Hi, we need a design for a pocket camera drone: a folding quadcopter that films in 1080p. The client is a consumer brand selling to holidaymakers and first-time pilots, and we build it for them under contract, about 60,000 a year. They want ex-works cost under 45 dollars with battery, without the handset. We do moulding, toolmaking, machining, board assembly and final assembly, and have regular suppliers for metal stampings, castings, rubber, springs, motors and cells.

It has to take off under 250 g, because that is the legal line for the easy drone class. Folded, it must fit a 140 x 90 x 65 mm pouch with the propellers on. People will open it by hand and fold it perhaps 2,000 times, and nothing may rattle or drift in flight. The box will say 24 minutes of flight. It should lift at least twice its own weight so it copes with a breeze, and stay put when the sticks are let go, outdoors or low over a floor. The pilot must be able to point the camera anywhere from level to straight down during flight, with a steady picture and live video at 400 m.

Recording goes to a microSD card (15 x 11 x 1 mm) that users can reach. Batteries must swap without tools, and a spare should charge by itself from a USB micro-B lead, 5 V and 2 A. The pack has to pass the usual lithium safety and transport tests. Use is in dry weather, 0 to 40 °C. Beginners land badly, so it should survive a half-metre drop onto its feet, and a broken propeller should be a screwdriver job.

## Design

**1. What the brief asks in numbers**

I design to 215 g, which leaves 35 g under the legal line. The weight is 0.215 × 9.81 = 2.11 N, or 0.53 N per rotor in hover. Twice the weight needs 1.05 N per rotor. A half-metre drop brings 2.11 × 0.5 = 1.05 J into the feet. The pouch is the hardest limit, so folding comes first.

**2. Two storeys of arms**

The front arms fold rearward and the rear arms forward, each on a vertical hinge. The front hinges sit 25 mm higher, so the front arms lie above the rear ones. A folded rear rotor tops out 30.0 mm above the ground, and the ribs under the front hinge reach down to 31.3 mm, so it parks beneath them.

With all hinges at one level, an arm would lie beside an arm. That adds at least 9.1 mm a side: 82 + 18 = 100 mm against the 90 mm allowed. The price of two storeys is unequal feet: 34.2 mm legs in front and 9.2 mm feet behind.

The front arms swing 124° and the rear ones 110°. The open motors stand about 173 mm apart across and 153 mm fore and aft.

**3. Rotors large enough for the flight time**

- The rotors are 118 mm across. At equal efficiency, hover power rises as diameter falls. A 90 mm rotor would need 8 × 118/90 = 10.5 W instead of 8 W, and the flight would drop to about 18 minutes.
- A rigid 118 mm propeller laid along the body would reach 59 mm past the motors at both ends, for a folded length of 79 + 118 = 197 mm. So each blade swings on its own post and folds back. The post leaves 0.12 mm of end play, so that spin can pull the blade straight.
- Blades and hub bars are glass-filled PA6. Two screws release a hub bar and both its blades.
- The motor is a bought 1503 outrunner of 2,500 rpm per volt. Its no-load speed is 2,500 × 7.6 = 19,000 rpm, which leaves margin over the 14,000 rpm for full thrust of 1.4 N. The torque there is 12 mN·m, or 17.6 W at the shaft from 24 W of supply.

**4. Hinges that hold without play**

A friction joint loosens with wear, and a separate latch adds pieces. Instead, a spring in each arm's root presses an acetal cam onto a notched ring on the body. The open notch lies 6° past the stop, so the cam keeps pushing the arm onto the stop.

- The spring is compressed by 6.7 − 5.3 = 1.4 mm when folded. At 10 N/mm that is 14 N; open, it gives 17 N.
- On 45° flanks at 2.75 mm mean radius, 17 N gives 47 mN·m before friction. The motor's reaction is 12 mN·m.
- Front rotor lift makes 1.4 × 82 = 115 N·mm at the hinge. Upper journal and lower ring are about 8.9 mm apart, so each takes 13 N.
- The floor under each ring is doubled. The rear arm's barrel is 0.7 mm thicker on the side that a landing presses onto its ring.

Motor leads run inside the arm and round a sleeve that keeps them off the spring. Near the axis they bend little as the arm swings.

**5. One camera axis**

Even with a 110° lens, a fixed camera with electronic panning reaches at most 55° below level. A three-axis gimbal covers everything but adds two motors with their bearings and control, which strain the 45 dollars. I take one powered tilt axis on four soft silicone dampers.

With the camera level, a 110° lens would also catch the front rotors in its upper corners, and cropping them out would cost pixels. An open front motor stands 86.8 mm beside the lens and 27.4 mm ahead of it, which is 91 mm away and 72.5° off the axis. Its rotor of 59 mm radius covers 40.4° to each side of that, so it begins at 72.5 − 40.4 = 32° off the axis. The module's lens therefore sees 60° across, 30° to each side. I accept the narrower view for the short folded length.

A 2 g class servo drives the head by 18 teeth into a 34-tooth pitch. Ninety degrees of tilt takes 90 × 34/18 = 170° of the servo's 180°. Its 15 mN·m becomes 28 mN·m at the head. Even 6 g carried 10 mm off the axis asks only 0.6 mN·m; the rest covers bearing friction and the flex.

**6. A battery drawer over the boards**

Two 1,700 mAh cells in series give 7.6 × 1.7 = 12.9 Wh and weigh 58 g. They lie flat, one over the other, in a pack that slides out of the tail after two latches are pinched. A bottom hatch would put the battery where the boards need cooling air and the downward camera needs its view.

The charger sits inside the pack, so a spare charges alone. The USB socket is in the pack's inner end, so the pack must come out to charge. Its case is flame-rated PC-ABS, with 1.6 mm over the cells for swelling.

Full thrust would draw 4 × 24/7.6 = 12.6 A for the motors and 13.4 A in all. The cells allow 17 A and the blade connector 15 A, which leaves the pack's protection too little room above the bursts. So the drivers hold each motor to 2.8 A, and the bursts to 4 × 2.8 + 0.8 = 12.0 A. That is 2.8 × 7.6 = 21.3 W a motor; on a straight line between hover and full thrust it gives 0.53 + 0.87 × 13.3/16 = 1.25 N. The hinges are still sized for 1.4 N.

Protection that senses the current over its own transistors would open at 21 A cold, but at an estimated 14 A when hot. The pack board has a sense resistor instead, which sets the trip point at 14.2 A. With 5% allowed either way from cold to hot, it opens between 13.5 and 14.9 A.

**7. Electronics by what they need to see**

- The satellite receiver's 18 mm patch lies under the forward roof, over a copper shield.
- A downward camera holds position over a floor.
- The main board, with the four motor drivers, hangs under the battery deck.
- The video board lies below it. Its 0.9 W processor faces an aluminium spreader over the belly's vents. Slots in both end walls let air through; dry-weather use allows them.
- The 5 GHz antennas stand in the front legs, clear of the battery.
- The microSD slot is 11.5 × 1.4 mm, in the hull's side.

**8. Cables**

Three motor leads of 0.8 mm run through each arm. A silicone grommet grips them where they enter the hinge. The front arms also carry an antenna lead, the rear arms three light wires. The camera has a flat flex with a loop for its tilt.

**9. Making 60,000 a year**

Printing or milling shells is too slow and dear at this volume, so the structure is injection moulded. Walls are mostly 1.0 to 1.2 mm with 0.7° of draft; edges where mould halves shut on each other lean 3°. Top shell, hull and belly cover come out of plain two-part moulds without slides, which keeps tools and cycles cheap.

- PC-ABS: shells, arms, wire covers, legs; flame-rated for the battery case
- PC: visor, light guides, clear rear feet, camera window
- ABS: camera case, bracket and its cheek, power button
- Acetal: cams and tilt sector; PA6: pinion
- Pressed silicone: dampers and grommets
- Stamped: aluminium spreader, copper shield
- Die cut: thermal pad and foams
- Assembled in house: seven circuit boards
- Bought: motors, servo, cells, connectors, antennas, camera modules, pins, 51 screws and, to our drawing, hinge springs

**10. Assembly and service**

1. Build each arm on the bench with motor, leads, leg or foot, wire cover and blades.
2. Lay the top shell on its back; fit the lights, then the front arms with pins, springs and cams.
3. Hang the camera in the hull, add visor and satellite board, and close the hull with four screws.
4. Fit the main board and plug it from below; then the rear arms.
5. Fit and plug the video board.
6. Close the belly with six screws.
7. Weld the pack and slide it in.

With the belly cover off, the video board's plugs are in reach; the main board's follow once the video board is out. The cover also carries the lower seats of the rear hinges, so those arms come loose with it.

**11. Check against the brief**

- Under 250 g: met, 215 g.
- Pouch 140 × 90 × 65 mm: met, about 126 × 82 × 55 mm with propellers.
- 24 minutes: missed narrowly. The motors alone take 32 W, which gives 24.2 minutes to an empty pack. With 1.3 W for video processor and cameras it is at most 23.3 minutes, less any landing reserve. The pack needs larger cells, and must grow with its bay to hold them, within the pouch. Their capacity has to be worked out with every load, the reserve and the added weight, which must stay within the 35 g in hand. The larger pack isn't in the model yet, and holds up its release.
- Twice its weight: met by calculation, 4 × 1.25/2.11 = 2.37 at the drivers' limit; at 250 g it would be 2.04 at 7.6 V, but under 2 once the pack sags below 7.4 V. The drivers' limit has to be worked out again with the larger pack.
- 1080p film: met as long as steadying takes no crop. The module gives 1080p, and its picture ends 30° off the axis, short of the rotors at 32°, so they call for none. If steadying does, the camera needs a module with more pixels.
- Level to straight down: met in hover, 90°, but missed on the move. The drone flies forward nose down, and the camera's range ends level with the frame; the servo could add only 10 × 18/34 = 5.3°. The range must grow at both ends by the largest lean, with new gearing and room round the head, and the view be checked against the rotors again.
- Steady picture: to be tested. The camera is estimated to swing at 55 Hz on its dampers, against 145 turns a second in hover. Slow roll and yaw pass the dampers, and the tilt axis can't correct them; how the video processor could even them out, and what crop that costs, has to be worked out.
- Position hold, 400 m video: to be tested.
- 2,000 folds without rattle: to be tested, leads included.
- Half-metre drop: to be tested.
- Tool-free battery, lone charging, microSD, propeller change: met; the card is reached with the rear right arm open.
- 0 to 40 °C: to be tested, with the trip point of the pack's protection measured cold and hot. Should it open in flight, the drone falls, perhaps on someone. Its lowest 13.5 A lies 12% above the 12.0 A bursts, and its highest 14.9 A within the ratings of cells and connector.
- Lithium tests: to be tested.
- 60,000 a year: the processes suit it, but the output isn't shown. Mould cavities, cycle times and assembly hours have to be worked out.
- 45 dollars: not costed; pieces, boards and labour must be priced before release. The single tilt axis, slide-free shell moulds, plastic gears and drivers on the main board serve it.

design.py (build123d, millimetres) builds the pieces and their assembly, and ends with product, the parts list, where each made piece names the folder of its shop programs. Its other words: bodies: what moves as one, the first standing still; joins: how the copies of a body hold; joints: a tree, each at 0 in the pose drawn; after: joints that move first; holds_by: the pair that keeps a setting, or hand, or load; stops: copies that meet at the end of a range; couples: gears, screws, belts and cables; followers: pushed along until they touch; springs: their two ends; cables: drawn only; order: each copy with the way it comes from, and how far; show: about six seconds of the product at work; comes_out: pulls right out; limbs: a latch, tab or flap that bends as part of its piece; yearly: how many are made in a year; spec: the ratings, loads, sizes and flows of such a product; drives: what moves each axis; balances: it walks, flies, swims or balances. Part 1 of 3:

FILE: design.py
"""Folding camera quadcopter, 215 g. The nose points to -y, the aircraft's left is +x; it stands folded."""

import math

from build123d import *


SIDES = (1, -1)
WALL = 1.2  # shells
THIN = 1.0  # covers, ribs and small cases
DRAFT = math.tan(math.radians(0.7))
SHUT = math.tan(math.radians(3))  # edges of openings, along which a mould's halves shut on each other
COVE = 0.6  # inside corners between walls
PLAY = 0.1  # a side, between mouldings
SHELL_SCREW, SMALL_SCREW, METRIC = 1.7, 1.4, 1.6  # thread-forming screws; M1.6 in the motors
PILOT = 0.8  # of the screw's diameter
BOSS, SMALL_BOSS = 3.6, 3.0

# Top shell
SEAM = 35.0  # top shell on hull
WAIST = 20.1
TAIL = 55.3
NOSE = [(14.2, -59.8, 0), (21.6, -54.6, 25), (32, -42.5, 0)]  # the three facets
NOSE_TOP = [(12.4, -56.6, 0), (20.4, -52.0, 25), (32, -40.6, 0)]  # the same, leaning back, over the roof
BROW = (45.2, 53.0)  # heights between which the nose leans back
FLANK = [(32, -20.1, 0), (WAIST, -14.4, 7), (WAIST, TAIL, 1.8)]  # the cut-out for the front arm, then the waist
ROOF = [  # y, height of the crown, x and z of the crease, half width over the shoulders
    (-63, 47.6, 12.9, 47.6, 26.2), (-54, 49.8, 13.8, 48.8, 27.5), (-45, 51.4, 14.6, 49.5, 28.6),
    (-33, 52.1, 15.4, 50.0, 29.4), (-18, 52.1, 16.0, 50.1, 29.6), (-3, 51.85, 16.4, 49.9, 29.6),
    (10, 50.9, 16.6, 49.3, 29.6), (22, 49.6, 16.6, 48.0, 29.6), (35, 47.8, 16.5, 46.2, 29.6),
    (47, 45.6, 16.4, 44.0, 29.6), (59, 42.4, 16.3, 40.8, 29.6)]
RECESS = [(12.6, -63, 0), (7.9, -40.9, 2.5)]  # the sunken panel on the nose
RECESS_DEPTH, RECESS_SLOPES = 0.8, (-1.5, 18)  # at the foot of its ramp; degrees to the roof of its floor and of the ramp
STRIP_Y, STRIP_LENGTH, STRIP_WIDTH = -21.1, 31.6, 2.2
DOTS = [4.8 + 3 * k for k in range(4)]  # charge lights
DOT, PAD_TOP, PAD_LEAN = 1.1, 52.0, -0.045  # the top of their pad is z = PAD_TOP + PAD_LEAN y
STRIP_FLANGE, GUIDE_BAR = 49.5, 48.3  # undersides of the two light guides
ARM_GATE = (-41.0, -8.1, 43.9)  # side opening for the front arm: from y, to y, top
STOP_BEVEL = [(27.9, -39.7, 0), (32, -44.5, 0), (35, -44.5, 0), (35, -39.7, 0)]  # it leans the opening's front edge
SKIRT_Y = 34.5  # from here to the tail, the flank reaches down to the ear
TAIL_OPENING = (17.6, 15.6)  # half widths under and over the seam
EAR_Y, EAR_X, EAR_Z = (35.5, 54.6), 28.3, (19.0, 23.6, 33.3)  # rear hinge ear: underside, top of its rim, top of its slope
VISOR = [(27.2, SEAM, 0), (26.5, 44.0, 1.5), (14.5, 46.4, 0)]  # x, z
CHIN = [(10.5, 37.0, 0), (15.0, SEAM, 0)]  # the step over the camera: x, z
JOWL = (18.0, 33.65, 0)  # beside the step, the visor dips to this point
VISOR_PROUD, VISOR_THICK, VISOR_ROUND = 0.8, 1.5, 0.4
VISOR_PEG = (17.6, -52.9)
NOSE_SCREW, TAIL_SCREW, BELLY_SCREW, EAR_SCREW = (23.3, -40.4), (24.4, 51.4), (12.2, -17.2), (16.4, 35.4)
WAIST_SCREW, WAIST_PAD = (18.3, -13.5), 0.7  # behind the front hinge, whose spring thus bears between two screws; the pad under its head
GUSSETS = (6, 17, 27, 37, 47)  # inside the flanks, where a hand grips the folded arms
PACK_RIB = (10, 11, -10, 15)  # under the roof, it keeps the battery down: from x, to x, from y, to y
BULKHEAD = [(-23, -10, 41.8), (-11, 11, 45.6), (10, 23, 41.8)]  # from stop to stop, over the GPS patch: from x, to x, underside
TAIL_BOSS_FOOT = 17.2  # it stands in the pillar that stops the rear arm

# Hull and belly
FLOOR = SEAM - 1.1  # underside of the nose floor
BELLY = (8.4, 9.6)
SCREW_WELL = 1.5  # depth for the heads under the belly
DECK = (21.6, 22.7)  # the battery slides on it
TUB = [(16.5, -21.5, 3), (16.5, 29, 5), (18.8, 34, 4), (18.8, 53.9, 0.5)]
HULL_WALL = 1.1
LIP = 1.2
REAR_STOP_Y = -6.0
VENTS, VENT_PITCH, VENT = 7, 3.0, (1.4, 19.0)
INLETS, OUTLETS, LOUVRE_TOP = 8, 10, 16.0  # slots in the front and the tail wall of the boards' room
CARD_SLOT = (11.5, 13.3, 14.7)  # for a microSD card, 11 wide: width, sill, top
DOUBLER, SEAT_RIB = 0.9, 2.6  # under the lower hinge seats, which carry the springs
GUIDE_RIB = (-11.5, -3.0, 3.0)  # it centres the pack's nose on the plug: from y, to y, foot of its ramp
FLOW_Y = 38.0

# Arms: the middle of the beam, abreast of the hinge, is the origin; the arm points along +y, its underside is z = 0
FRONT_HINGE, REAR_HINGE = (23.1, -29.2, 34.2), (23.7, 42.3, 9.2)
FRONT_INSET = 1.95  # the front hinge lies so far inside the middle of its beam, in a barrel that much larger
FRONT_POD, REAR_POD = (5.45, 81.8), (6.7, 68.9)  # motor axis: outward, along
FRONT_SWING, REAR_SWING = 124, 110
FRONT_CLOCK, REAR_CLOCK = 4, 90  # angle of the two motor screws
ARM_HALF, ARM_HEIGHT, ARM_WALL = 4.55, 9.5, 1.1
FRONT_BACK = [(0, 13.1), (20, 13.1), (38, 11.6)]  # y, height: the front arm's back carries the shoulder on, and falls under the blades
BACK_CORNER = [(32, -15.4, 0), (28.0, -18.2, 0)]  # it is cut back here, to pass the flank as the arm opens
BARREL, BARREL_BORE, BARREL_ROOF = 9.3, 7.2, 8.3
FRONT_FOOT, REAR_FOOT = 1.0, 0.6  # undersides of the barrels
HEEL = 0.7  # the rear barrel is so much thicker where a landing presses it on its ring
ROOT_STEP = 12.1  # the arm clears the lower hinge seat this far out
POD, POD_HEIGHT, POD_ROOM = 19.0, 8.9, 16.8
POD_DECK, MOTOR_ROOM = (5.4, 6.5), 15.5
POD_COVER = (0.9, 1.9)
GATE_FLAT = 7.7  # on the cover's rim, so that the gate's scar stays clear of the pod
WIRE_COVER = (1.2, 2.2)
LEG_AT, LEG_LEAN, LEG_TOP, LEG_TIP = 5.6, 7.2, 6.6, 5.1  # from the motor axis; degrees; across
FOOT_ROOT, FOOT_TIP = (11.4, 5.4), (9.2, 3.6)
JOURNAL, JOURNAL_SEAT = 5.4, 7.8  # the barrel turns on it in the top shell, and below on the detent ring
FRONT_JOURNAL_TOP, REAR_JOURNAL_TOP = 11.5, 13.8
PIN, PIN_LENGTH, PIN_FOOT = 2.0, 10, 0.1  # ISO 2338 dowel that guides cam and spring
RING, RING_TOP, NOTCH_FLOOR, NOTCH_SLOPE = 7.05, 2.3, 1.3, 1.0  # detent ring
OVERTRAVEL = 6  # the open notch lies so many degrees past the stop, so that the cam presses the arm onto it
CAM = (2.4, 3.6)  # the cam's disc
THROAT, THROAT_KNEE, THROAT_END = 2.8, 6.6, 12.6  # from the barrel into the arm: way of the wires, and keyway of the cam
GROMMET = (1.9, 8.4, 10.8)  # its pocket in the throat: half width, from y, to y
SLOT_ANGLE, SLOT_FLOOR = 158, 4.6
SPRING_OUTER, SPRING_WIRE, SPRING_COILS, SPRING_FREE = 3.3, 0.55, 4.5, 6.7  # 10 N/mm: 14 N folded, 17 N open, 23 N between
SLEEVE = (3.5, 5.32)  # round the spring, down to the slot's floor; the wires lie outside it
SPRING_SEAT = 8.9
SPRING_FITTED = SPRING_SEAT - CAM[1]

# Motor 1503: the mounting face is z = 0
MOTOR_HOLES = 5.0  # radius
BASE_THICK, TUBE, TUBE_TOP = 2.4, 5.2, 7.5
STATOR, STACK, SLOTS, POLES = 15.0, (4.0, 7.0), 9, 12
BELL, BELL_Z, BELL_PLATE = 18.0, (3.3, 9.8), 1.8
SHAFT, BEARING = 1.5, (4.0, 2.0)

# Propeller: the top of the bell is z = 0
PIVOT = 5.0
HUB_END, HUB_Z = 5.9, (3.35, 4.5)
POST, EYE, EYE_BORE, EYE_Z = 3.3, HUB_END, 3.4, (0.06, 3.29)  # 0.12 of end play lets the tip droop by 1.1
COUNTERSINK = 3.4  # no deeper, so that the post keeps its wall and the screw clears the winding
BLADE = [  # from the pivot; y of the leading and the trailing edge; their heights; thickness
    (1.9, -1.7, 1.7, 1.9, 1.5, 1.7), (4, -3.4, 3.1, 2.2, 1.1, 1.5), (7, -5.1, 4.4, 2.7, 0.7, 1.3),
    (10, -6.1, 5.5, 2.8, 0.1, 1.2), (14, -6.5, 6.9, 2.6, -1.3, 1.1), (19, -6.6, 8.0, 2.2, -2.2, 1.05),
    (27, -6.2, 8.4, 1.6, -2.3, 1.0), (36, -5.3, 7.6, 1.0, -1.9, 0.9), (45, -4.2, 5.6, 0.6, -1.4, 0.85),
    (51, -3.2, 3.7, 0.45, -1.0, 0.8), (53.8, -2.5, 2.4, 0.35, -0.75, 0.8)]
BLADE_EDGE, CAMBER = 0.7, 0.025  # blunt edges
FRONT_FOLD, REAR_FOLD = (8.0, 2.4), (10.2, 4.6)  # the outer and the inner blade point so many degrees toward the body

# Camera: the tilt axis is the origin
TILT = (0, -43.0, 23.8)
CASE_WALL = 1.1
HEAD_HALF, HEAD_RADIUS, HEAD_FRONT, HEAD_CORNER = 9.4, 6.7, -11.8, 3.4
HEAD_KEEL = 8.4  # the underside falls toward this depth; no deeper, so that it clears the servo
WINDOW, WINDOW_PROUD = (17.8, 12.4), 0.5  # its rim lies on the case, not in it
SEAT_HALF = 5.5  # half the height of the case's mouth beside its corners
TRUNNION, COLLAR, KEY_FLATS = 3.4, 5.0, 3.8
CHEEK_X = (11.3, 14.0, 15.0, 15.5)  # inner edge, the web's two faces, outer edge
CHEEK_PARTING = 14.5
CHEEK = [(-6.2, -8.5, 6.3), (20.1, -8.5, 1.5), (20.1, 9.2, 1.5), (8.0, 9.2, 1), (6.0, 6.8, 1), (-6.2, 6.8, 3)]  # y, z
MODULE, SECTOR_TEETH, PINION_TEETH = 0.5, 34, 18
MESH = -10.6  # degrees from +y to the servo's axis
CENTRES = MODULE * (SECTOR_TEETH + PINION_TEETH) / 2
SERVO_AXIS = (CENTRES * math.cos(math.radians(MESH)), CENTRES * math.sin(math.radians(MESH)))
SERVO, SERVO_X, SPLINE = (6.4, 13.5), (-7.6, 6.4), 3.0
SERVO_PLUG, SERVO_LEAD_X, PLUG_ROOM = (5.4, 1.4), 10.0, 0.5  # its JST SUR plug of 5 ways, where that leaves the sleeve, and the room round it
GEAR_X = (-11.1, -9.55)
PINION_ROOM = MODULE * (PINION_TEETH + 2) + 1.0  # the circle that stays free round the pinion
SLEEVE_END = -9.1
BRACKET_SCREWS = [(18.2, 6.9), (18.2, -6.6)]  # y, z
DAMPER_X, DAMPER_Y, LUG_Z = 18.4, (-2.8, 5.0), (5.8, 6.8)
DAMPER_NECK, DAMPER_HEAD, DAMPER_BALL, DAMPER_WALL, DAMPER_TAIL = 2.8, 3.8, 6.4, 0.5, (1.2, 4.0)
SENSOR_BOARD, SENSOR_Y = 10.4, (-3.8, -2.6)  # the camera module's board
FLEX_ANGLE = 50  # where the flex leaves the head
CASE_PINS = [(0.4, 4.2), (0.4, -5.3)]

# Battery
PACK_HALF, PACK_Y, PACK_Z = 15.1, (-12.5, 56.0), (DECK[1], 33.0, 44.7)  # underside, weld seam, top of the lid
CAP = [(7.5, 19.0, 17), (PACK_HALF, 24.6, 6.8), (PACK_HALF, PACK_Y[1], 4)]
CAP_RISE, CAP_RIM, CAP_LEAN = 1.7, 52.8, -0.185  # over the roof; its chamfer starts at z = CAP_RIM + CAP_LEAN y
NAIL_Y, NAIL_HALF, NAIL_FLOOR = (43.0, 45.8), 6.2, 46.2
CAP_SEAM = (11.8, 44.0, 0.3)  # a fine groove over each side bevel: from x, at y, width
BUTTON_Y, BUTTON, BUTTON_TOP, BUTTON_TRAVEL = 25.2, 6.4, 51.6, 0.25
BUTTON_FLANGE, BUTTON_GUIDE = (47.35, 48.25), 48.6  # the play between them outlasts the tolerances of lid, button and switch
CELL, CELL_Y = (27.0, 56.0, 8.0), 25.0
CELL_FLOOR, SWELLING = PACK_Z[0] + THIN, 1.6  # the room over the cells is a tenth of their stack
PACK_BOARD_Z = CELL_FLOOR + 2 * CELL[2] + SWELLING
BOARD_EAR = (14.8, 21.5, 26.5)  # beside the switch, the pack board lies in a slot between tray and lid: to x, from y, to y
LATCH_X, LATCH_Z, LATCH_Y = (16.25, 17.45), 23.6, (40.4, 42.7, 51.5, 63.5)  # root from and to, barb, tip; 3.4 N on each pad free it
PAD_X, PAD_RIDGES = (17.9, 18.5), [LATCH_Y[3] - 0.8 - 2.2 * k for k in (2, 1, 0)]
BARB_X = 18.4
SOCKET, SOCKET_Z = (12.0, 6.5, 5.0), CELL_FLOOR + 2.7
TRAY_WALL, LID_WALL = 1.2, 1.1
USB_HALF, USB_Z = 4.3, (PACK_BOARD_Z - 3.1, PACK_BOARD_Z + 0.3)  # opening of the USB micro-B socket
PLUG_Y, CONTACTS = (-17.0, -13.0), [-3.75, -1.25, 1.25, 3.75]

# Boards: half width, from y, to y, underside, thickness
MAIN_BOARD, MAIN_SCREWS = (14.3, -17.5, 51.5, 17.2, 1.0), [(11.6, -11.0), (11.6, 48.6)]
VIDEO_BOARD, VIDEO_SCREWS = (14.6, -14.5, 29.0, 12.6, 0.8), [(12.7, -4.2), (12.7, 24.6)]
PILLAR_NOTCH = 1.9  # the main board clears the video board's pillars by this radius
MAIN_Z, VIDEO_Z = (MAIN_BOARD[3], MAIN_BOARD[3] + MAIN_BOARD[4]), VIDEO_BOARD[3] + VIDEO_BOARD[4]
GPS_BOARD, GPS_SCREWS = (14.5, -55.0, -33.5, 40.0, 0.8), [(12.0, -46.0)]
LIGHT_BOARD, LIGHT_SCREWS = (7.2, -38.0, 17.5, 46.2, 0.8), [(4.8, -28.0), (-4.8, -28.0), (0, -0.6)]
PACK_BOARD, PACK_SCREWS = (13.6, -11.2, 30.0, PACK_BOARD_Z, 0.8), [(11.3, -6.9)]
FOOT_BOARD = (4.6, -7.0, 7.0, POD_COVER[1], 0.8)
PATCH, PATCH_Y = (18.0, 4.0), -45.0
PROCESSOR, PROCESSOR_Y = (10.0, 1.2), 6.0
BAROMETER = (0.0, 38.0)
CARD_Y, CHARGE_LAMP = 15.5, (-9.5, -1.0)
AERIAL, AERIAL_Z, AERIAL_END, AERIAL_WIRE = (-8.6, 50.2), 11.0, (7.0, 41.2), 0.6  # the receiver's wire, a quarter wave of 29, hangs 13 under the cells
PATCH_FEED = (0, PATCH_Y - 1.2)

# Where the cables end on the boards, (x, y)
FRONT_MOTOR_SOCKET, REAR_MOTOR_SOCKET = (5.3, -2.3), (5.3, 27.3)  # Molex Pico-Lock, under the main board
MOTOR_PITCH, MOTOR_MOUTH = 1.5, 3.4
MAIN_SOCKETS = {"GPS": (-7.0, 7.2), "servo": (8.0, 7.2), "lights": (1.1, 7.2), "video": (6.3, 16.0), "foot": (7.3, 44.4)}
VIDEO_SOCKETS = {"camera": (0, -11.2), "flow": (-4.4, 25.7), "link": (6.3, 26.8), "antenna": (9.8, -11.6)}  # all underneath
GPS_SOCKET, LIGHT_SOCKET = (-7.8, -36.4), (1.1, -23.2)
MOUTH, PLUG_AXIS = 1.7, 1.1  # of a JST SUR socket: from its middle, and over the board
CORES = {  # of each harness, from -x to +x or from nose to tail; the sockets at both its ends take this order
    "GPS": ["+3V3", "GND", "GPS_TX", "GPS_RX", "SCL", "SDA"], "lights": ["+3V3", "GND", "SCL", "SDA"], "servo": ["GND", "+5V", "SERVO"],
    "video": ["+5V", "+5V", "GND", "GND", "VID_TX", "VID_RX"], "foot": ["RED", "+3V3", "GREEN"]}
BLANK_WAYS = {"GPS": 2, "servo": 2}  # outboard of the cores, on the main board: each kind of lead has a plug of its own size there
CELL_TABS, TAB = [(7.3, -9.1), (7.3, -4.7)], (4.0, 0.3)  # of the lower and the upper cell; width, and thickness in its tape
POWER_LEAD, SIGNAL_LEAD = (1.5, -4.3), (11.7, -3.8)  # every joint lies over 2 from a cell's tab of the other pole
FOOT_LEADS = [(x, 0) for x in (-1.4, 0, 1.4)]

# Blanks: across, along, thickness, corner radius
SPREADER, SPREADER_Z = (24.0, 26.0, 0.5, 2.0), 10.1
SHIELD, SHIELD_Y = (19.0, 13.0, 0.3, 1.5), -44.5
THERMAL_PAD, CELL_PAD, BAROMETER_FOAM = (10, 10, 1.0, 1), (24, 36, 0.5, 1), (6, 6, 3, 1)  # the thermal pad is squeezed to 0.8


def mirrored(places):
    """Each (x, y) on both sides."""
    return [(s * x, y) for x, y in places for s in SIDES]


def both(half):
    """A symmetric outline from its +x half."""
    return [*half, *[(-x, y, r) for x, y, r in reversed(half)]]


def oblong(x0, x1, y0, y1, radius=0):
    (x0, x1), (y0, y1) = sorted((x0, x1)), sorted((y0, y1))
    return [(x0, y0, radius), (x1, y0, radius), (x1, y1, radius), (x0, y1, radius)]


def on_side(corners, side):
    """An outline drawn at +x, on that side."""
    return [(side * x, y, r) for x, y, r in corners][::side]


def turned(x, y, degrees, about=(0, 0)):
    c, s = math.cos(math.radians(degrees)), math.sin(math.radians(degrees))
    return about[0] + x * c - y * s, about[1] + x * s + y * c


def outline(corners, z=0, inset=0, lean=0):
    """A wire through corners (x, y, radius), anticlockwise, set in by inset, at height z + lean y."""
    points = [Vector(x, y) for x, y, _ in corners]
    ways = [(b - a).normalized() for a, b in zip(points, points[1:] + points[:1])]
    bends = []
    for k, (_, _, radius) in enumerate(corners):
        a, b = ways[k - 1], ways[k]
        turn = math.atan2(a.cross(b).Z, a.dot(b))
        inward = Vector(-a.Y - b.Y, a.X + b.X).normalized()
        tip = points[k] + inward * inset / math.cos(turn / 2)
        r = radius and max(radius - inset * math.copysign(1, turn), 0.2)
        reach, rise = r * abs(math.tan(turn / 2)), math.copysign(r / math.cos(turn / 2) - r, turn)
        bends.append([Vector(p.X, p.Y, z + lean * p.Y) for p in (tip - a * reach, tip + inward * rise, tip + b * reach)])
    edges = []
    for corner, bend, following in zip(corners, bends, bends[1:] + bends[:1]):
        if corner[2]:
            edges.append(Edge.make_three_point_arc(*bend))
        edges.append(Edge.make_line(bend[2], following[0]))
    return Wire(edges)


def tapered(corners, *levels, plane=Plane.XY):
    """The outline lofted through levels (z, inset)."""
    return Solid.make_loft([plane * outline(corners, *level) for level in levels], ruled=True)


def prism(corners, z0, z1, inset=0, plane=Plane.XY):
    return Solid.extrude(Face(plane * outline(corners, z0, inset)), plane.z_dir * (z1 - z0))


def drafted(corners, root, tip, inset=0, plane=Plane.XY):
    """The outline at its root, narrowing toward its tip by the draft."""
    return tapered(corners, (root, inset), (tip, inset + DRAFT * abs(tip - root)), plane=plane)


def leaning(corners, narrow, wide, inset=0, plane=Plane.XY):
    """An opening of that outline at its narrow end, widening so that the mould can shut along its edges."""
    return tapered(corners, (narrow, inset), (wide, inset - SHUT * abs(wide - narrow)), plane=plane)


def block(x0, x1, y0, y1, z0, z1):
    return prism(oblong(x0, x1, y0, y1), z0, z1)


def rib(x0, x1, y0, y1, root, tip, plane=Plane.XY):
    """A rib of that size at its tip."""
    return drafted(oblong(x0, x1, y0, y1), root, tip, -DRAFT * abs(tip - root), plane)


def rod(x, y, z0, z1, d0, d1=None, plane=Plane.XY):
    """A cylinder, or a cone from d0 at z0 to d1 at z1."""
    foot = Plane(plane.from_local_coords((x, y, z0)), plane.x_dir, plane.z_dir * math.copysign(1, z1 - z0))
    if d1 is None:
        return Solid.make_cylinder(d0 / 2, abs(z1 - z0), foot)
    return Solid.make_cone(d0 / 2, d1 / 2, abs(z1 - z0), foot)


def boss(x, y, root, tip, d, plane=Plane.XY):
    """A round boss of diameter d at its tip."""
    return rod(x, y, root, tip, d + 2 * DRAFT * abs(tip - root), d, plane)


def bore(x, y, mouth, floor, d, plane=Plane.XY, lead=0.25):
    """A hole with a lead-in at its mouth; a deep one has draft about its mean size."""
    depth = abs(floor - mouth)
    sizes = (d + DRAFT * depth, d - DRAFT * depth) if depth > 4 else (d, None)
    return rod(x, y, mouth, floor, *sizes, plane) + rod(x, y, mouth, mouth + math.copysign(lead + 0.1, floor - mouth), d + 2 * lead, d - 0.2, plane)


def coved(room, way, radius=COVE):
    """A room with the edges of its furthest face that way rounded."""
    return room.fillet(radius, room.faces().sort_by(Axis((0, 0, 0), way))[-1].edges())


def eased(corners, radius):
    """The outline with no corner sharper than that."""
    return [(x, y, max(r, radius)) for x, y, r in corners]


def footed(feature, way, radius=COVE):
    """A boss or rib with its root rounded into the flat wall that lies that way."""
    root = feature.faces().sort_by(Axis((0, 0, 0), way))[-1]
    wall = Solid.extrude(Face.make_rect(200, 200, Plane(root.center(), z_dir=way)), way)
    whole = (feature + wall).solid()
    return whole.fillet(radius, whole.faces().filter_by(lambda face: face.inner_wires())[0].inner_wires()[0].edges()) - wall


ACROSS = Plane.YZ  # outlines in (y, z), drawn along x
FACING = Plane.XZ  # outlines in (x, z), drawn toward the nose
UP, DOWN = (0, 0, 1), (0, 0, -1)


# ---------------------------------------------------------------- top shell, visor and lights

def roof_section(y, crown, crease_x, crease_z, half, wall):
    """Across the body: the crowned roof between its creases, and the shoulders falling to the sides."""
    crown -= wall * (1.55 if y < -40 and wall > RECESS_DEPTH else 1)  # thicker under the sunken panel
    step = min(1, (y + 70) / 28)  # beside the crease; it fades toward the nose
    shoulder = [(crease_x - 0.2 * wall, crease_z - 1.04 * wall), (crease_x + 2.2 - 0.3 * wall, crease_z - 0.3 - 0.8 * step - wall),
                (crease_x + 5.2 - 0.15 * wall, crease_z - 1.1 - 0.45 * step - wall), (half - 4.2 - 0.3 * wall, crease_z - 2.2 - wall),
                (half - 1.2 - 0.75 * wall, crease_z - 3.8 - 0.7 * wall), (half - wall, crease_z - 7.0)]
    foot = (half - wall + 30 * DRAFT, crease_z - 37 - wall)
    left, right = ([Vector(s * x, y, z) for x, z in (*shoulder, foot)] for s in SIDES)
    return Wire([
        Edge.make_line(left[-1], left[-2]),
        Edge.make_spline(left[-2::-1], [Vector(-0.05, 0, 1), Vector(-1, 0, 0.8 * step)]),
        Edge.make_spline([left[0], Vector(0, y, crown), right[0]]),
        Edge.make_spline(right[:-1], [Vector(-1, 0, -0.8 * step), Vector(-0.05, 0, -1)]),
        Edge.make_line(right[-2], right[-1]),
        Edge.make_line(right[-1], left[-1])])


def roof(wall=0.0):
    return Solid.make_loft([roof_section(*row, wall) for row in ROOF])


def skin(wall=0.0):
    """The body's upper form, or the room that lies wall inside it."""
    plan, low = both(NOSE + FLANK), EAR_Z[0] - wall
    sections = [outline(plan, low, wall - DRAFT * (SEAM - low)), outline(plan, BROW[0], wall + DRAFT * (BROW[0] - SEAM)),
                outline(both(NOSE_TOP + FLANK), BROW[1], wall + DRAFT * (BROW[1] - SEAM))]
    return (roof(wall) & Solid.make_loft(sections, ruled=True)).solid()


def ear(side, wall=0.0):
    """The upper seat of a rear hinge, which flares out of the tail."""
    low, rim, top = EAR_Z
    plan = lambda x: on_side([(12 - 2 * wall, EAR_Y[0], 0), (x, EAR_Y[0], 3.5), (x, EAR_Y[1], 3.5), (12 - 2 * wall, EAR_Y[1], 0)], side)
    return Solid.make_loft([outline(plan(EAR_X), low - wall, wall), outline(plan(EAR_X), rim - 0.4 * wall, wall + 0.08),
                            outline(plan(WAIST - 0.8), top - 0.4 * wall, wall + 0.2)], ruled=True)


def nose_band(outer, inner, low=SEAM - 2):
    """A wall that follows the nose's facets, between two insets; both faces are drafted upward."""
    plan = both(NOSE + [(32, -30, 0)])
    return drafted(plan, low, 50, outer) - tapered(oblong(-40, 40, -44, -20), (low - 1, 0), (51, 0)) - tapered(plan, (low - 1, inner), (51, inner - 18 * DRAFT))


def nose_recess():
    """Its floor and the ramp behind it are crowned like the roof."""
    y, crown = ROOF[2][:2]
    room = tapered(both(RECESS), (46, 0.5), (54, -0.5))
    for slope in RECESS_SLOPES:
        room -= Pos(0, y + 1, crown - RECESS_DEPTH) * Rot(slope, 0, 0) * Pos(0, -y - 1, -crown) * roof()
    return room


def along_open_arm(hinge, inset, angle, way, places):
    """Corners given as (gap from the outer face of the open arm, distance from the hinge)."""
    return [(*turned(inset + ARM_HALF + gap, way * far, angle, hinge), 0.3) for gap, far in places]


def front_stop(side):
    """The wall behind the front edge of the gate, on which the open arm stops."""
    wall = along_open_arm(FRONT_HINGE, FRONT_INSET, -FRONT_SWING, 1, [(0, 3.5), (WALL, 3.5), (WALL, 15), (0, 15)])
    return tapered(on_side(wall, side), (SEAM - 1, 0), (53, -19 * DRAFT))


def journal_seat(x, y, z):
    return boss(x, y, z + 14, z, JOURNAL_SEAT) - rod(x, y, z, z + 14, JOURNAL + 0.16, JOURNAL - 0.19) - rod(x, y, z, z + 0.3, JOURNAL + 0.6, JOURNAL + 0.1)


def shell_openings():
    """All that is open toward the hull: the underside, the visor's window, the arms' gates and the battery's way."""
    visor = prism(both([(VISOR[0][0] + 0.15, SEAM - 2, 0), *VISOR[1:]]), 44, 64, -PLAY, FACING) & nose_band(-2, 1.9)
    front, back, top = ARM_GATE
    gates = [(leaning(oblong(s * 18, s * 34, front, back), top, SEAM - 2) - front_stop(s)) + leaning(on_side(STOP_BEVEL, s), top, SEAM - 2) for s in SIDES]
    low, step, (outer, inner) = EAR_Z[0] - 2, SEAM + PLAY, TAIL_OPENING
    tail = prism(both([(outer + SHUT * (step - low), low, 0), (outer, step, 0), (inner, step, 0), (inner - SHUT * (47 - step), 47, 0)]), -TAIL - 3, -TAIL + 1.8, plane=FACING)
    battery = drafted(both([*CAP[:2], (PACK_HALF, 62, 0)]), PACK_Z[1], 54, -0.25)
    return [leaning(oblong(-40, 40, -70, SKIRT_Y), SEAM, low), visor, *gates, tail, battery]


def roof_cove(foot, ceiling, radius=COVE):
    """The round between the roof and a drafted wall that rises from the wire foot; the room lies to its left."""
    steps, sunk, sections = math.ceil(foot.length / 2), 0.04, []
    sag = radius * (1 - math.cos(math.radians(45)))
    for k in range(steps + 1):
        point, out = foot @ (k / steps), Vector(UP).cross(foot % (k / steps))
        rise = max(hit.Z for hit, _ in ceiling.find_intersection_points(Axis(point + out * radius, UP))) - point.Z
        wall, middle, crown, *buried = (point + out * (DRAFT * rise + u) + Vector(UP) * (rise + v) for u, v in
                                        ((-sunk, -radius), (sag, -sag), (radius, sunk), (radius, 0.5), (-0.3, 0.5)))
        sections.append(Wire([Edge.make_three_point_arc(wall, middle, crown), *Wire.make_polygon([crown, *buried, wall], close=False).edges()]))
    return Solid.make_loft(sections)


def roof_coves():
    """Along the flanks, and on both sides of the ribs over the battery and of the bulkhead."""
    ceiling, (inner, outer, front, back), z = roof(WALL), PACK_RIB, PACK_Z[2] + 0.2
    flank = Wire(outline([(0, -30, 0), (30, -30, 0), *FLANK, (0, TAIL, 0)], SEAM, WALL).edges()[2:5]).trim(0.06, 1)
    left = [roof_cove(flank, ceiling, 0.9), roof_cove(Edge.make_line((inner, front, z), (inner, back, z)), ceiling),
            roof_cove(Edge.make_line((outer, back, z), (outer, front, z)), ceiling)]
    across = [Edge.make_line(*[(s * x, NOSE_SCREW[1] + s * 0.6, BULKHEAD[1][2]) for x in (-14, 14)]) for s in SIDES]
    return left + [cove.mirror(Plane.YZ) for cove in left] + [roof_cove(foot, ceiling) for foot in across]


def gusset(side, y):
    """Rounded into the flank."""
    foot, wall = SEAM + LIP + 0.2, WAIST - WALL + 0.03
    half = [(15.8, 0.55, 0), (wall, 0.55, COVE), (wall, 1.5, 0), (wall + 0.6, 1.5, 0)]
    plan = [(x, y - off, r) for x, off, r in half] + [(x, y + off, r) for x, off, r in reversed(half)]
    return drafted(on_side(plan, side), 50, foot, -DRAFT * (50 - foot))


def strip_outline(more=0.0):
    half, reach = STRIP_WIDTH / 2 + more, STRIP_LENGTH / 2 + more
    return oblong(-half, half, STRIP_Y - reach, STRIP_Y + reach, half - 0.02)


def make_top_shell():
    seat = LIGHT_BOARD[3] + LIGHT_BOARD[4]
    (front_x, front_y, front_z), (rear_x, rear_y, rear_z) = FRONT_HINGE, REAR_HINGE
    with BuildPart() as shell:
        add(skin())
        add([ear(s) for s in SIDES])
        add(tapered(oblong(-1.3, 1.3, DOTS[0] - 1.4, DOTS[-1] + 1.3, 1.25), (PAD_TOP - 1.2, -1.8, PAD_LEAN), (PAD_TOP, 0, PAD_LEAN)))  # pad of the charge lights
        add(nose_recess(), mode=Mode.SUBTRACT)
        add(skin(WALL) - [front_stop(s) for s in SIDES], mode=Mode.SUBTRACT)
        add([ear(s, WALL) for s in SIDES], mode=Mode.SUBTRACT)
        for opening in shell_openings():
            add(opening, mode=Mode.SUBTRACT)
        # bosses and ribs under the roof
        under_roof = [journal_seat(s * front_x, front_y, front_z + ARM_HEIGHT) for s in SIDES]
        under_roof += [rib(s * front_x, s * (front_x + 1.1), NOSE_SCREW[1] + 1, front_y - 3.3, 53, ARM_GATE[2] + 0.1) for s in SIDES]  # ties the seat to the stop
        under_roof += [Pos(s * front_x, front_y) * Rot(0, 0, -s * FRONT_SWING) * rib(-0.6, 0.6, 3.3, 5.7, 53, front_z + ARM_HEIGHT) for s in SIDES]  # takes the open arm's lift
        under_roof += [boss(x, y, 53, SEAM, BOSS) for x, y in mirrored([NOSE_SCREW, WAIST_SCREW])]
        under_roof += [boss(x, y, 53, seat, SMALL_BOSS) for x, y in LIGHT_SCREWS]
        under_roof += [rib(s * PACK_RIB[0], s * PACK_RIB[1], *PACK_RIB[2:], 53, PACK_Z[2] + 0.2) for s in SIDES]
        under_roof += [rib(s * (WAIST - 1.3), s * (WAIST - 0.3), -19, -7, 50, SEAM) for s in SIDES]  # the wall behind each gate
        under_roof += [gusset(s, y) for s in SIDES for y in GUSSETS]
        under_roof += [rib(x0, x1, NOSE_SCREW[1] - 0.6, NOSE_SCREW[1] + 0.6, 53, z) for x0, x1, z in BULKHEAD]
        under_roof += [Pos(s * NOSE_SCREW[0], NOSE_SCREW[1]) * Rot(0, 0, s * 45) * rib(-0.55, 0.55, -6.3, 0, 50, SEAM) for s in SIDES]  # braces the stop
        add([feature & roof(WALL / 2) for feature in under_roof])
        add(roof_coves())
        for s in SIDES:
            x, y = s * TAIL_SCREW[0], TAIL_SCREW[1]
            add(journal_seat(s * rear_x, rear_y, rear_z + ARM_HEIGHT) & ear(s, WALL / 2))
            add(rib(x - 0.55, x + 0.55, rear_y + 3.3, EAR_Y[1], 34, EAR_Z[0] + 0.1) & ear(s, WALL / 2))
            add((boss(x, y, 34, EAR_Z[0], BOSS) & ear(s, WALL / 2)) + rod(x, y, EAR_Z[0], TAIL_BOSS_FOOT, BOSS))
        add([bore(x, y, SEAM, SEAM + 11.2, PILOT * SHELL_SCREW - 0.04) for x, y in mirrored([NOSE_SCREW])], mode=Mode.SUBTRACT)
        add([bore(x, y, SEAM, SEAM + 12.2, PILOT * SHELL_SCREW - 0.04) for x, y in mirrored([WAIST_SCREW])], mode=Mode.SUBTRACT)
        add([bore(x, y, TAIL_BOSS_FOOT, TAIL_BOSS_FOOT + 8, PILOT * SHELL_SCREW) for x, y in mirrored([TAIL_SCREW])], mode=Mode.SUBTRACT)
        add([bore(x, y, seat, seat + 3.75, PILOT * SMALL_SCREW) for x, y in LIGHT_SCREWS], mode=Mode.SUBTRACT)
        add(prism(strip_outline(), 49, 54), mode=Mode.SUBTRACT)
        add([rod(0, y, 48.5, 54, DOT + 2 * PLAY) for y in DOTS], mode=Mode.SUBTRACT)
    return shell.part


def make_visor():
    with BuildPart() as visor:
        add(nose_band(-VISOR_PROUD, VISOR_THICK - VISOR_PROUD + 0.2))
        add(prism(both([CHIN[0], JOWL, *VISOR]), 47.6, 64, plane=FACING), mode=Mode.INTERSECT)
        front = visor.faces().filter_by(lambda face: face.normal_at().Y < -0.5)
        fillet([edge for face in front for edge in face.edges() if edge.center().Z > BROW[0] - 3 or abs(edge.center().X) > VISOR[1][0]], VISOR_ROUND)
        for x, y in mirrored([VISOR_PEG]):  # tabs
            add(prism(oblong(x - 2.2, x + 2.2, y - 6, y + 2.2, 1.5), SEAM, SEAM + 1.3) & prism(both(NOSE), SEAM - 1, SEAM + 2))
            add(rod(x, y, SEAM, SEAM + 1.3, 1.7), mode=Mode.SUBTRACT)
    return visor.part


def make_light_strip():
    seat = LIGHT_BOARD[3] + LIGHT_BOARD[4]
    with BuildPart() as strip:
        add(drafted(strip_outline(-0.05), STRIP_FLANGE + 0.2, 53) & roof(0.05))
        add(prism(strip_outline(0.9), STRIP_FLANGE, 52) & roof(WALL + 0.03))  # flange
        add([boss(0, STRIP_Y + s * (STRIP_LENGTH / 2 - 0.5), STRIP_FLANGE, seat, 1.6) for s in SIDES])  # feet on the light board
    return strip.part


def make_charge_light_guide():
    seat = LIGHT_BOARD[3] + LIGHT_BOARD[4]
    with BuildPart() as guide:
        add(prism(oblong(-1.3, 1.3, DOTS[0] - 2.6, DOTS[-1] + 2.6, 1), GUIDE_BAR, 52) & roof(WALL + 0.03))
        add([rod(0, y, GUIDE_BAR, PAD_TOP + PAD_LEAN * y, DOT) for y in DOTS])
        add([boss(0, y, GUIDE_BAR, seat, 1.2) for y in (DOTS[0] - 1.8, DOTS[-1] + 1.8)])
    return guide.part


# ---------------------------------------------------------------- hull and belly

def skew(inset):
    """Degrees by which the throat turns from the hinge toward the middle of the beam."""
    return math.degrees(math.atan2(inset, THROAT_KNEE))


def detent_ring(hinge, side, angles, base):
    """The lower hinge seat: a ring with one notch for the folded and one for the open arm, round a blind hole for the pin.
    Each notch lies square to the arm, so that lift and landings bear on the ring's full height."""
    x, y, z = side * hinge[0], hinge[1], hinge[2]
    ring = rod(x, y, base, z + RING_TOP, RING) - rod(x, y, z + NOTCH_FLOOR, z + RING_TOP, 4.2)
    notch = prism(both([(0.25, NOTCH_FLOOR, 0), (0.25 + 2 * NOTCH_SLOPE, NOTCH_FLOOR + 2, 0)]), -5, 5, plane=FACING)
    return ring - [Pos(x, y, z) * Rot(0, 0, side * angle + 90) * notch for angle in angles]


def pin_holes(hinge):
    return [bore(x, y, hinge[2] + NOTCH_FLOOR, hinge[2] + PIN_FOOT, PIN + 0.1) for x, y in mirrored([hinge[:2]])]


def chin(lower=0.0):
    """The step that lifts the front of the nose floor over the camera."""
    (top_x, top), (foot_x, foot) = CHIN[0][:2], CHIN[1][:2]
    slope = (foot_x - top_x) / (top - foot)
    rows = [(foot - 0.5 - 2 * lower, foot_x + (0.5 + lower) * slope, -51.5 + 0.6 * lower), (top - lower, top_x, -54.5 - 0.5 * lower)]
    return Solid.make_loft([outline(oblong(-x, x, -64, y), z) for z, x, y in rows], ruled=True)


def jowl(side, lower=0.0):
    """Where the visor dips into the nose floor; with lower, the lip that runs on under it."""
    (inner, _, _), (x, z, _), (outer, _, _) = CHIN[1], JOWL, VISOR[0]
    dip = on_side([(inner, SEAM - lower, 0), (x, z - lower, 0), (outer, SEAM - lower, 0), (outer, SEAM + 0.2, 0), (inner, SEAM + 0.2, 0)], side)
    return prism(dip, 44, 64, plane=FACING) & nose_band(-2, 1.05 + 1.1 * lower, SEAM - 4)


def battery_room(inset=0.0):
    room = tapered(both([*TUB[:-1], (TUB[-1][0], TAIL + 4, 2.2)]), (DECK[1] - inset, HULL_WALL + 0.1 - inset), (SEAM + 3, HULL_WALL + 0.1 - inset - 15 * DRAFT))
    return coved(room, DOWN)


def latch_catches():
    """Open toward the top; the wall behind each leans on the top shell's tail. The face that the barb bears on stays upright."""
    low, face = LATCH_Z - 0.5, LATCH_Y[2] + 0.2
    return [leaning(oblong(s * 16.5, s * TUB[-1][0], face - 3.8, face + 0.1), low, SEAM + 2) - drafted(oblong(s * 15, s * (BARB_X + 0.1), face, TAIL), low - 0.1, SEAM + 3) for s in SIDES]


def bay_mouth():
    """The end of the battery's room: its edges lean across the ends of the walls."""
    half, end = TUB[-1][0] - HULL_WALL, TUB[-1][1] - 0.2
    return Solid.make_loft([outline(oblong(-half - SHUT * up, half + SHUT * up, end - DRAFT * up, end + 1 + SHUT * up), DECK[1] + up) for up in (0, 15)], ruled=True)


def louvres(count, y):
    """Slots for cooling air in an end wall, open toward the belly cover."""
    places = [VENT_PITCH * (k - (count - 1) / 2) for k in range(count)]
    return [rib(x - VENT[0] / 2, x + VENT[0] / 2, y - 2, y + 2, BELLY[1] - 0.1, LOUVRE_TOP) for x in places]


def card_notch():
    """With a funnel outside; a tongue of the belly cover closes it up to the sill."""
    width, _, top = CARD_SLOT
    wall, low = -TUB[0][0], BELLY[1] - 0.1
    notch = lambda funnel, z: outline([(wall - 1, CARD_Y - width / 2 - funnel, 0), (wall + 0.9, CARD_Y - width / 2, 0), (wall + 2, CARD_Y - width / 2, 0),
                                       (wall + 2, CARD_Y + width / 2, 0), (wall + 0.9, CARD_Y + width / 2, 0), (wall - 1, CARD_Y + width / 2 + funnel, 0)], z, DRAFT * (z - top))
    brow = prism([(wall - 1, top - 1, 0), (wall + 0.9, top - 1, 0), (wall + 0.9, top, 0), (wall - 1, top + 1.2, 0)], -CARD_Y - width / 2, -CARD_Y + width / 2, plane=FACING)
    return Solid.make_loft([notch(1.2, low), notch(1.2, top)], ruled=True) + brow


def seat_stiffener(side):
    """Under a front hinge seat: the floor is doubled, and a rib runs from the nose screw under the ring to the tub's corner."""
    (screw_x, screw_y), (x, y, _) = NOSE_SCREW, FRONT_HINGE
    clear = DAMPER_X + DAMPER_BALL / 2 + 0.8  # the dampers sway inside this
    doubler = [(clear, -43.2, 1), (26.6, -43.2, 1.5), (27.8, -38, 3), (27.8, -20.2, 1.5), (15.8, -20.2, 0), (15.8, -21.2, 0), (16.8, -23, 1), (16.8, -33.6, 1.5), (clear, -33.6, 1)]
    spine = [(screw_x - 0.7, screw_y, 0), (screw_x + 0.7, screw_y, 0), (x + 0.7, y + 3.6, 4), (16.0, -19.2, 0), (15.4, -20.4, 0), (x - 0.7, y + 3.0, 2.6)]
    collar = boss(side * screw_x, screw_y, FLOOR, FLOOR - SEAT_RIB, 5.2) & block(side * clear, side * 40, -50, -30, 0, SEAM)
    return drafted(on_side(doubler, side), FLOOR, FLOOR - DOUBLER) + drafted(on_side(spine, side), FLOOR, FLOOR - SEAT_RIB) + collar


def waist_pad(side):
    """Under the hull's flange: a flat seat for the screw's head, below the round between flange and tub."""
    (x, y), wall, half = WAIST_SCREW, TUB[0][0] - 0.5, BOSS / 2 + 0.1
    plan = [(wall, y - half, 0), (x + half, y - half, 1.5), (x + half, y + half, 1.5), (wall, y + half, 0)]
    return drafted(on_side(plan, side), FLOOR, FLOOR - WAIST_PAD)

def make_hull():
    low, board = BELLY[1], MAIN_BOARD[3] + MAIN_BOARD[4]
    floor_plan = both([(34, -64, 0), (34, -19.6, 0), (WAIST + 0.3, -19.6, 1), (WAIST + 0.3, SKIRT_Y - PLAY, 0)])
    face = PACK_HALF - DRAFT * (PACK_Z[1] - PACK_Z[0]) + PLAY
    guide = [(face, GUIDE_RIB[0], 0), (16, GUIDE_RIB[0], 0), (16, GUIDE_RIB[2], 0), (15.4, GUIDE_RIB[2], 0), (face, GUIDE_RIB[1], 0)]
    with BuildPart() as hull:
        add(drafted(both(TUB), SEAM, low))
        add(skin() & prism(floor_plan, FLOOR, SEAM))
        under = hull.edges().filter_by_position(Axis.Z, FLOOR - 0.01, FLOOR + 0.01)
        fillet([edge for edge in under if abs(edge.center().X) < TUB[-1][0] and TUB[0][1] - 1 < edge.center().Y], COVE)
        add(skin() & chin())
        add(chin(HULL_WALL), mode=Mode.SUBTRACT)
        for s in SIDES:
            add(jowl(s, HULL_WALL) & skin() & block(-40, 40, -70, 0, 30, SEAM))
            add(jowl(s), mode=Mode.SUBTRACT)
        add([seat_stiffener(s) for s in SIDES])
        add([waist_pad(s) for s in SIDES])
        add(battery_room(), mode=Mode.SUBTRACT)
        add(coved(drafted(both(eased(TUB, 2.2)), low - 0.1, DECK[0], HULL_WALL + 0.25), UP), mode=Mode.SUBTRACT)
        add([*latch_catches(), bay_mouth()], mode=Mode.SUBTRACT)
        # the wires of the rear arms, and the memory card
        add([drafted(oblong(s * 16, s * 20, 37.2, 49.6), low - 0.1, 18.4) for s in SIDES], mode=Mode.SUBTRACT)
        add(card_notch(), mode=Mode.SUBTRACT)
        add(louvres(INLETS, TUB[0][1]) + louvres(OUTLETS, TUB[-1][1]), mode=Mode.SUBTRACT)
        # the deck is open for the plug and the cables only; it keeps the boards' heat from the cells
        add(prism(oblong(-10.6, 10.6, -19.9, -12.8, 1), DECK[0] - COVE, DECK[1] + COVE), mode=Mode.SUBTRACT)
        add(prism(oblong(-7, 7, -15, -7, 1), DECK[0], DECK[1]), mode=Mode.SUBTRACT)
        add(prism(oblong(-6, 6, -36.8, -33.0, 1), FLOOR, SEAM), mode=Mode.SUBTRACT)  # the camera's flex
        add(prism(oblong(7.2, 12.6, -32.2, -28.0, 1), FLOOR, SEAM), mode=Mode.SUBTRACT)  # the servo's lead
        for s in SIDES:
            add(rib(s * 17.8, s * 18.8, -5, 33, SEAM, SEAM + LIP))  # lip inside the top shell
            add(drafted(on_side(guide, s), DECK[1], SEAM))
            add(detent_ring(FRONT_HINGE, s, [-skew(FRONT_INSET) - angle for angle in (0, FRONT_SWING + OVERTRAVEL)], SEAM))
            kerb = along_open_arm(FRONT_HINGE, FRONT_INSET, -FRONT_SWING, 1, [(4.65, 4.2), (7.2, 4.2), (7.2, 8.7), (4.65, 8.7)])
            add(drafted(on_side(kerb, s), SEAM, SEAM + 1.8))  # backs the foot of the top shell's stop
        add(pin_holes(FRONT_HINGE), mode=Mode.SUBTRACT)
        add([rod(x, y, SEAM, SEAM + 1.6, 1.6, 1.5) for x, y in mirrored([VISOR_PEG])])
        add([footed(boss(x, y, SEAM, GPS_BOARD[3], SMALL_BOSS), DOWN) for x, y in mirrored(GPS_SCREWS)])
        add([footed(boss(x, y, DECK[0], board, SMALL_BOSS), UP) for x, y in mirrored(MAIN_SCREWS)])
        add([boss(x, y, DECK[0], low + SCREW_WELL, 3.4) for x, y in mirrored([BELLY_SCREW])])
        add([rib(s * 13.5, s * 15.5, BELLY_SCREW[1] - 0.55, BELLY_SCREW[1] + 0.55, DECK[0], low + 2) for s in SIDES])
        add([boss(x, y, DECK[0], VIDEO_Z, SMALL_BOSS) for x, y in mirrored(VIDEO_SCREWS)])
        add([rib(s * (x + 1), s * 15.5, y - 0.55, y + 0.55, DECK[0], VIDEO_Z + 0.3) for s in SIDES for x, y in VIDEO_SCREWS])
        add([boss(x, y, DECK[0], low, 3.4) for x, y in mirrored([EAR_SCREW])])
        add([bore(x, y, VIDEO_Z, VIDEO_Z + 6, PILOT * SMALL_SCREW) for x, y in mirrored(VIDEO_SCREWS)], mode=Mode.SUBTRACT)
        add([bore(x, y, low, low + 8, PILOT * SHELL_SCREW) for x, y in mirrored([EAR_SCREW])], mode=Mode.SUBTRACT)
        add([bore(x, y, GPS_BOARD[3], SEAM + 0.2, PILOT * SMALL_SCREW) for x, y in mirrored(GPS_SCREWS)], mode=Mode.SUBTRACT)
        add([bore(x, y, board, DECK[0] + 0.1, PILOT * SMALL_SCREW) for x, y in mirrored(MAIN_SCREWS)], mode=Mode.SUBTRACT)
        add([bore(x, y, low + SCREW_WELL, low + 8, PILOT * SHELL_SCREW) for x, y in mirrored([BELLY_SCREW])], mode=Mode.SUBTRACT)
        add([rod(x, y, FLOOR, SEAM, SHELL_SCREW + 0.2) + boss(x, y, FLOOR - SEAT_RIB, FLOOR, 3.35) for x, y in mirrored([NOSE_SCREW])], mode=Mode.SUBTRACT)
        add([rod(x, y, FLOOR - WAIST_PAD, SEAM, SHELL_SCREW + 0.3) for x, y in mirrored([WAIST_SCREW])], mode=Mode.SUBTRACT)
        add([bore(s * DAMPER_X, TILT[1] + y, FLOOR, SEAM, DAMPER_NECK, lead=0.15) for s in SIDES for y in DAMPER_Y], mode=Mode.SUBTRACT)
    return hull.part


def make_belly_cover():
    low, top = BELLY
    stop_x = REAR_HINGE[0] - ARM_HALF
    plan = both([(16.2, -21.2, 3), (16.2, 29, 5), (18.5, 34, 2), (18.5, 36.8, 0.6), (EAR_X, 36.8, 4), (EAR_X, EAR_Y[1], 3.5), (19.5, EAR_Y[1], 0), (18, 53.6, 0)])
    face = along_open_arm(REAR_HINGE, 0, REAR_SWING, -1, [(0, 3.6), (0, 6.5)])
    pillar = [*face, (EAR_X - 0.1, EAR_Y[1] - 0.1, 3.4), (21.4, EAR_Y[1] - 0.1, 1), (21.4, 49.2, 1.5)]
    doubler = [(13.2, 32.6, 2), (17.2, 32.6, 1), (18.2, 37.6, 1), (27.0, 37.6, 3.2), (27.0, 53.8, 3), (20.6, 53.8, 2), (13.2, 41, 5)]
    width, sill, _ = CARD_SLOT
    with BuildPart() as belly:
        add(tapered(plan, (low, 0.4), (low + 0.4, 0), (top, 0)))
        for s in SIDES:
            add(tapered(on_side(doubler, s), (low, 0), (low - DOUBLER, 0.3)))  # the ring stands on it, between two screws
            add(drafted(on_side(pillar, s), top, EAR_Z[0]))  # the open arm stops on it
            add(prism(oblong(s * 15, s * stop_x, REAR_STOP_Y - 2, REAR_STOP_Y + 2), low, top))
            add(rib(s * 16.45, s * (stop_x - 0.05), REAR_STOP_Y - 1.95, REAR_STOP_Y + 1.95, top, top + 3))  # and the folded one here
            add([rib(s * 13.95, s * 15.0, y0, y1, top, top + LIP) for y0, y1 in ((-13, 4), (22, 28))])  # lip inside the hull
            add(detent_ring(REAR_HINGE, s, (0, REAR_SWING + OVERTRAVEL), top))
            add(rib(s * 4.15, s * 5.35, FLOW_Y - 3, FLOW_Y + 3, top, top + 3))  # seat of the downward camera
            add(rib(-3, 3, FLOW_Y + s * 4.15, FLOW_Y + s * 5.35, top, top + 3))
            add([rib(s * 10.5, s * 11.75, y - 1.5, y + 1.5, top, SPREADER_Z) for y in (PROCESSOR_Y - 10, PROCESSOR_Y + 10)])  # air passes all round the spreader
        add(rib(-5, 5, 51.25, 52.3, top, top + LIP))
        add(rib(-16.1, -15.1, CARD_Y - width / 2 + PLAY, CARD_Y + width / 2 - PLAY, top, sill))
        chamfer(belly.edges().filter_by(Axis.Y).filter_by_position(Axis.Z, sill - 0.01, sill + 0.01).sort_by(Axis.X)[0], 0.45)
        add(pin_holes(REAR_HINGE), mode=Mode.SUBTRACT)
        add([rod(x, y, TAIL_BOSS_FOOT, EAR_Z[0], BOSS + PLAY, BOSS + 2 * PLAY) for x, y in mirrored([TAIL_SCREW])], mode=Mode.SUBTRACT)
        add([rod(x, y, top, top + SCREW_WELL, 5.6) for x, y in mirrored([BELLY_SCREW])])
        for place, seat in ((TAIL_SCREW, TAIL_BOSS_FOOT - WALL), (BELLY_SCREW, low + SCREW_WELL), (EAR_SCREW, low)):
            add([boss(x, y, low - DOUBLER, seat, 3.45) + rod(x, y, seat, seat + WALL, SHELL_SCREW + 0.2) for x, y in mirrored([place])], mode=Mode.SUBTRACT)
        add(rod(0, FLOW_Y, low, top, 7.0, 5.2), mode=Mode.SUBTRACT)
        with BuildSketch(Plane.XY.offset(low)):
            with Locations((0, PROCESSOR_Y)):
                with GridLocations(VENT_PITCH, VENT[1] + 2, VENTS, 2):
                    SlotOverall(VENT[1], VENT[0], rotation=90)
        extrude(amount=top - low, mode=Mode.SUBTRACT)
    return belly.part


# ---------------------------------------------------------------- arms and hinges

def beam_rows(pod):
    """Along the arm: y, inner face, height. It dips and narrows where it runs into the pod."""
    out, length = pod
    back = FRONT_BACK if pod == FRONT_POD else [(0, ARM_HEIGHT - 0.1)]
    return [*[(y, -ARM_HALF, top) for y, top in back], (length - 19, -ARM_HALF, ARM_HEIGHT - 0.1), (length - 14, -ARM_HALF, POD_HEIGHT - 0.7), (length - 4, out - 7.6, POD_HEIGHT - 0.7)]


def beam(pod, wall=0.0):
    sections = []
    for y, inner, top in beam_rows(pod):
        lean = DRAFT * top
        corners = [(inner, -2 * wall, 0), (ARM_HALF, -2 * wall, 0), (ARM_HALF - lean, top, 3.0), (inner + lean, top, 1.5)]
        sections.append(FACING * outline(corners, -y, wall))
    shoulder = [(10, -40, 0), (FLANK[0][0], -40, 0), *BACK_CORNER, FLANK[1], (WAIST, 0, 0), (10, 0, 0)]
    under_shoulder = tapered(shoulder, (ARM_HEIGHT - 0.1 - wall, -0.25 - wall), (15, -0.35 - wall))
    form = Solid.make_loft(sections, ruled=True)
    return form - Pos(-FRONT_HINGE[0] - FRONT_INSET, -FRONT_HINGE[1]) * under_shoulder if pod == FRONT_POD else form


def cover_screws(pod):
    return [(0, 23.0), (0, pod[1] - 22)]


def motor_screws(pod, clock):
    return [turned(s * MOTOR_HOLES, 0, clock, pod) for s in SIDES]


def wire_hole(pod, clock):
    """Where the motor's leads pass the deck, between two spokes of its base."""
    return turned(6.2, 0, 225 + clock % 90, pod)


def barrel_place(inset):
    """On the hinge's axis, with y along the throat."""
    return Pos(-inset, 0, 0) * Rot(0, 0, -skew(inset))


def barrel_room(inset):
    """The bore round the spring's sleeve, the seats of spring and pin, and the throat with the grommet's pocket.
    The sleeve is open toward the wires' slot, so that crimped contacts and the antenna's U.FL plug pass before the spring goes in."""
    channel = lambda half, y0, y1: drafted(oblong(-half, half, y0, y1), 0, BARREL_ROOF, -0.05)
    inside = rod(0, 0, 0, BARREL_ROOF, BARREL_BORE + 0.05, BARREL_BORE - 0.1) + channel(THROAT / 2, 2, THROAT_KNEE + 0.6)
    inside -= boss(0, 0, BARREL_ROOF, SLOT_FLOOR, SLEEVE[1]) - Rot(0, 0, SLOT_ANGLE) * channel(THROAT / 2, 0, SLEEVE[1])
    inside += [rod(0, 0, SLOT_FLOOR, SPRING_SEAT, SLEEVE[0], SLEEVE[0] - 0.1), bore(0, 0, SPRING_SEAT, PIN_FOOT + PIN_LENGTH + 0.2, PIN + 0.2, lead=0.1)]
    return barrel_place(inset) * inside + channel(THROAT / 2, THROAT_KNEE - 0.4, THROAT_END + 1) + channel(*GROMMET)


def wire_slot(inset):
    """Open toward the top of the barrel."""
    return barrel_place(inset) * Rot(0, 0, SLOT_ANGLE) * drafted(oblong(-THROAT / 2, THROAT / 2, 3.1, 8), ARM_HEIGHT, SLOT_FLOOR)


def arm(pod, clock, post_foot, barrel_foot, journal_top, inset=0):
    (x, y), barrel = pod, BARREL + 2 * inset
    journal_tip = JOURNAL - 2 * DRAFT * (journal_top - ARM_HEIGHT)
    with BuildPart() as part:
        add(rod(x, y, 0, POD_HEIGHT, POD, POD - 2 * DRAFT * POD_HEIGHT))
        fillet(part.edges().sort_by(Axis.Z)[-1], 0.3)
        add(beam(pod))
        add(beam(pod, ARM_WALL) - rod(x, y, POD_DECK[0], 12, POD + 1.6) - rib(-6, 6, -2, THROAT_END, 14, -3), mode=Mode.SUBTRACT)
        add(rod(-inset, 0, 0, ARM_HEIGHT - 0.4, barrel, barrel - 0.22))
        add(rod(-inset, 0, ARM_HEIGHT - 0.4, ARM_HEIGHT, barrel - 0.22, barrel - 1.0))
        # hinge, deck and bosses
        add(rod(-inset, 0, ARM_HEIGHT, journal_top - 0.3, JOURNAL, journal_tip) + rod(-inset, 0, journal_top - 0.3, journal_top, journal_tip, journal_tip - 0.6))
        if pod == REAR_POD:
            add(rod(0, -HEEL, 0, ARM_HEIGHT - 0.7, barrel - 0.1, barrel - 0.32))
            add(rod(0, 0, FRONT_JOURNAL_TOP, journal_top, 2.2), mode=Mode.SUBTRACT)
        add(barrel_room(inset), mode=Mode.SUBTRACT)
        add(wire_slot(inset), mode=Mode.SUBTRACT)
        add(block(-10, 10, -10, ROOT_STEP, -1, barrel_foot), mode=Mode.SUBTRACT)
        add(rod(x, y, 0, WIRE_COVER[1], POD_ROOM, POD_ROOM - 0.08) + rod(x, y, 0, POD_DECK[0], MOTOR_ROOM + 0.18, MOTOR_ROOM), mode=Mode.SUBTRACT)
        add(rod(x, y, POD_DECK[1], POD_HEIGHT + 1, MOTOR_ROOM, MOTOR_ROOM + 0.12), mode=Mode.SUBTRACT)
        add(rod(x, y, POD_HEIGHT - 0.5, POD_HEIGHT, MOTOR_ROOM - 0.1, POD_ROOM + 0.7), mode=Mode.SUBTRACT)
        add([boss(*place, POD_DECK[0], post_foot, 3.6) for place in motor_screws(pod, clock)])
        add([boss(*place, 14, WIRE_COVER[1], SMALL_BOSS) & beam(pod, ARM_WALL / 2) for place in cover_screws(pod)])
        add([bore(*place, WIRE_COVER[1], ARM_HEIGHT - 1.2, PILOT * SMALL_SCREW) for place in cover_screws(pod)], mode=Mode.SUBTRACT)
        add([rod(*place, 0, POD_DECK[1], METRIC + 0.2) for place in motor_screws(pod, clock)], mode=Mode.SUBTRACT)
        add(rod(x, y, *POD_DECK, 4.6), mode=Mode.SUBTRACT)
        add(rod(*wire_hole(pod, clock), *POD_DECK, 3.0), mode=Mode.SUBTRACT)
    return part.part
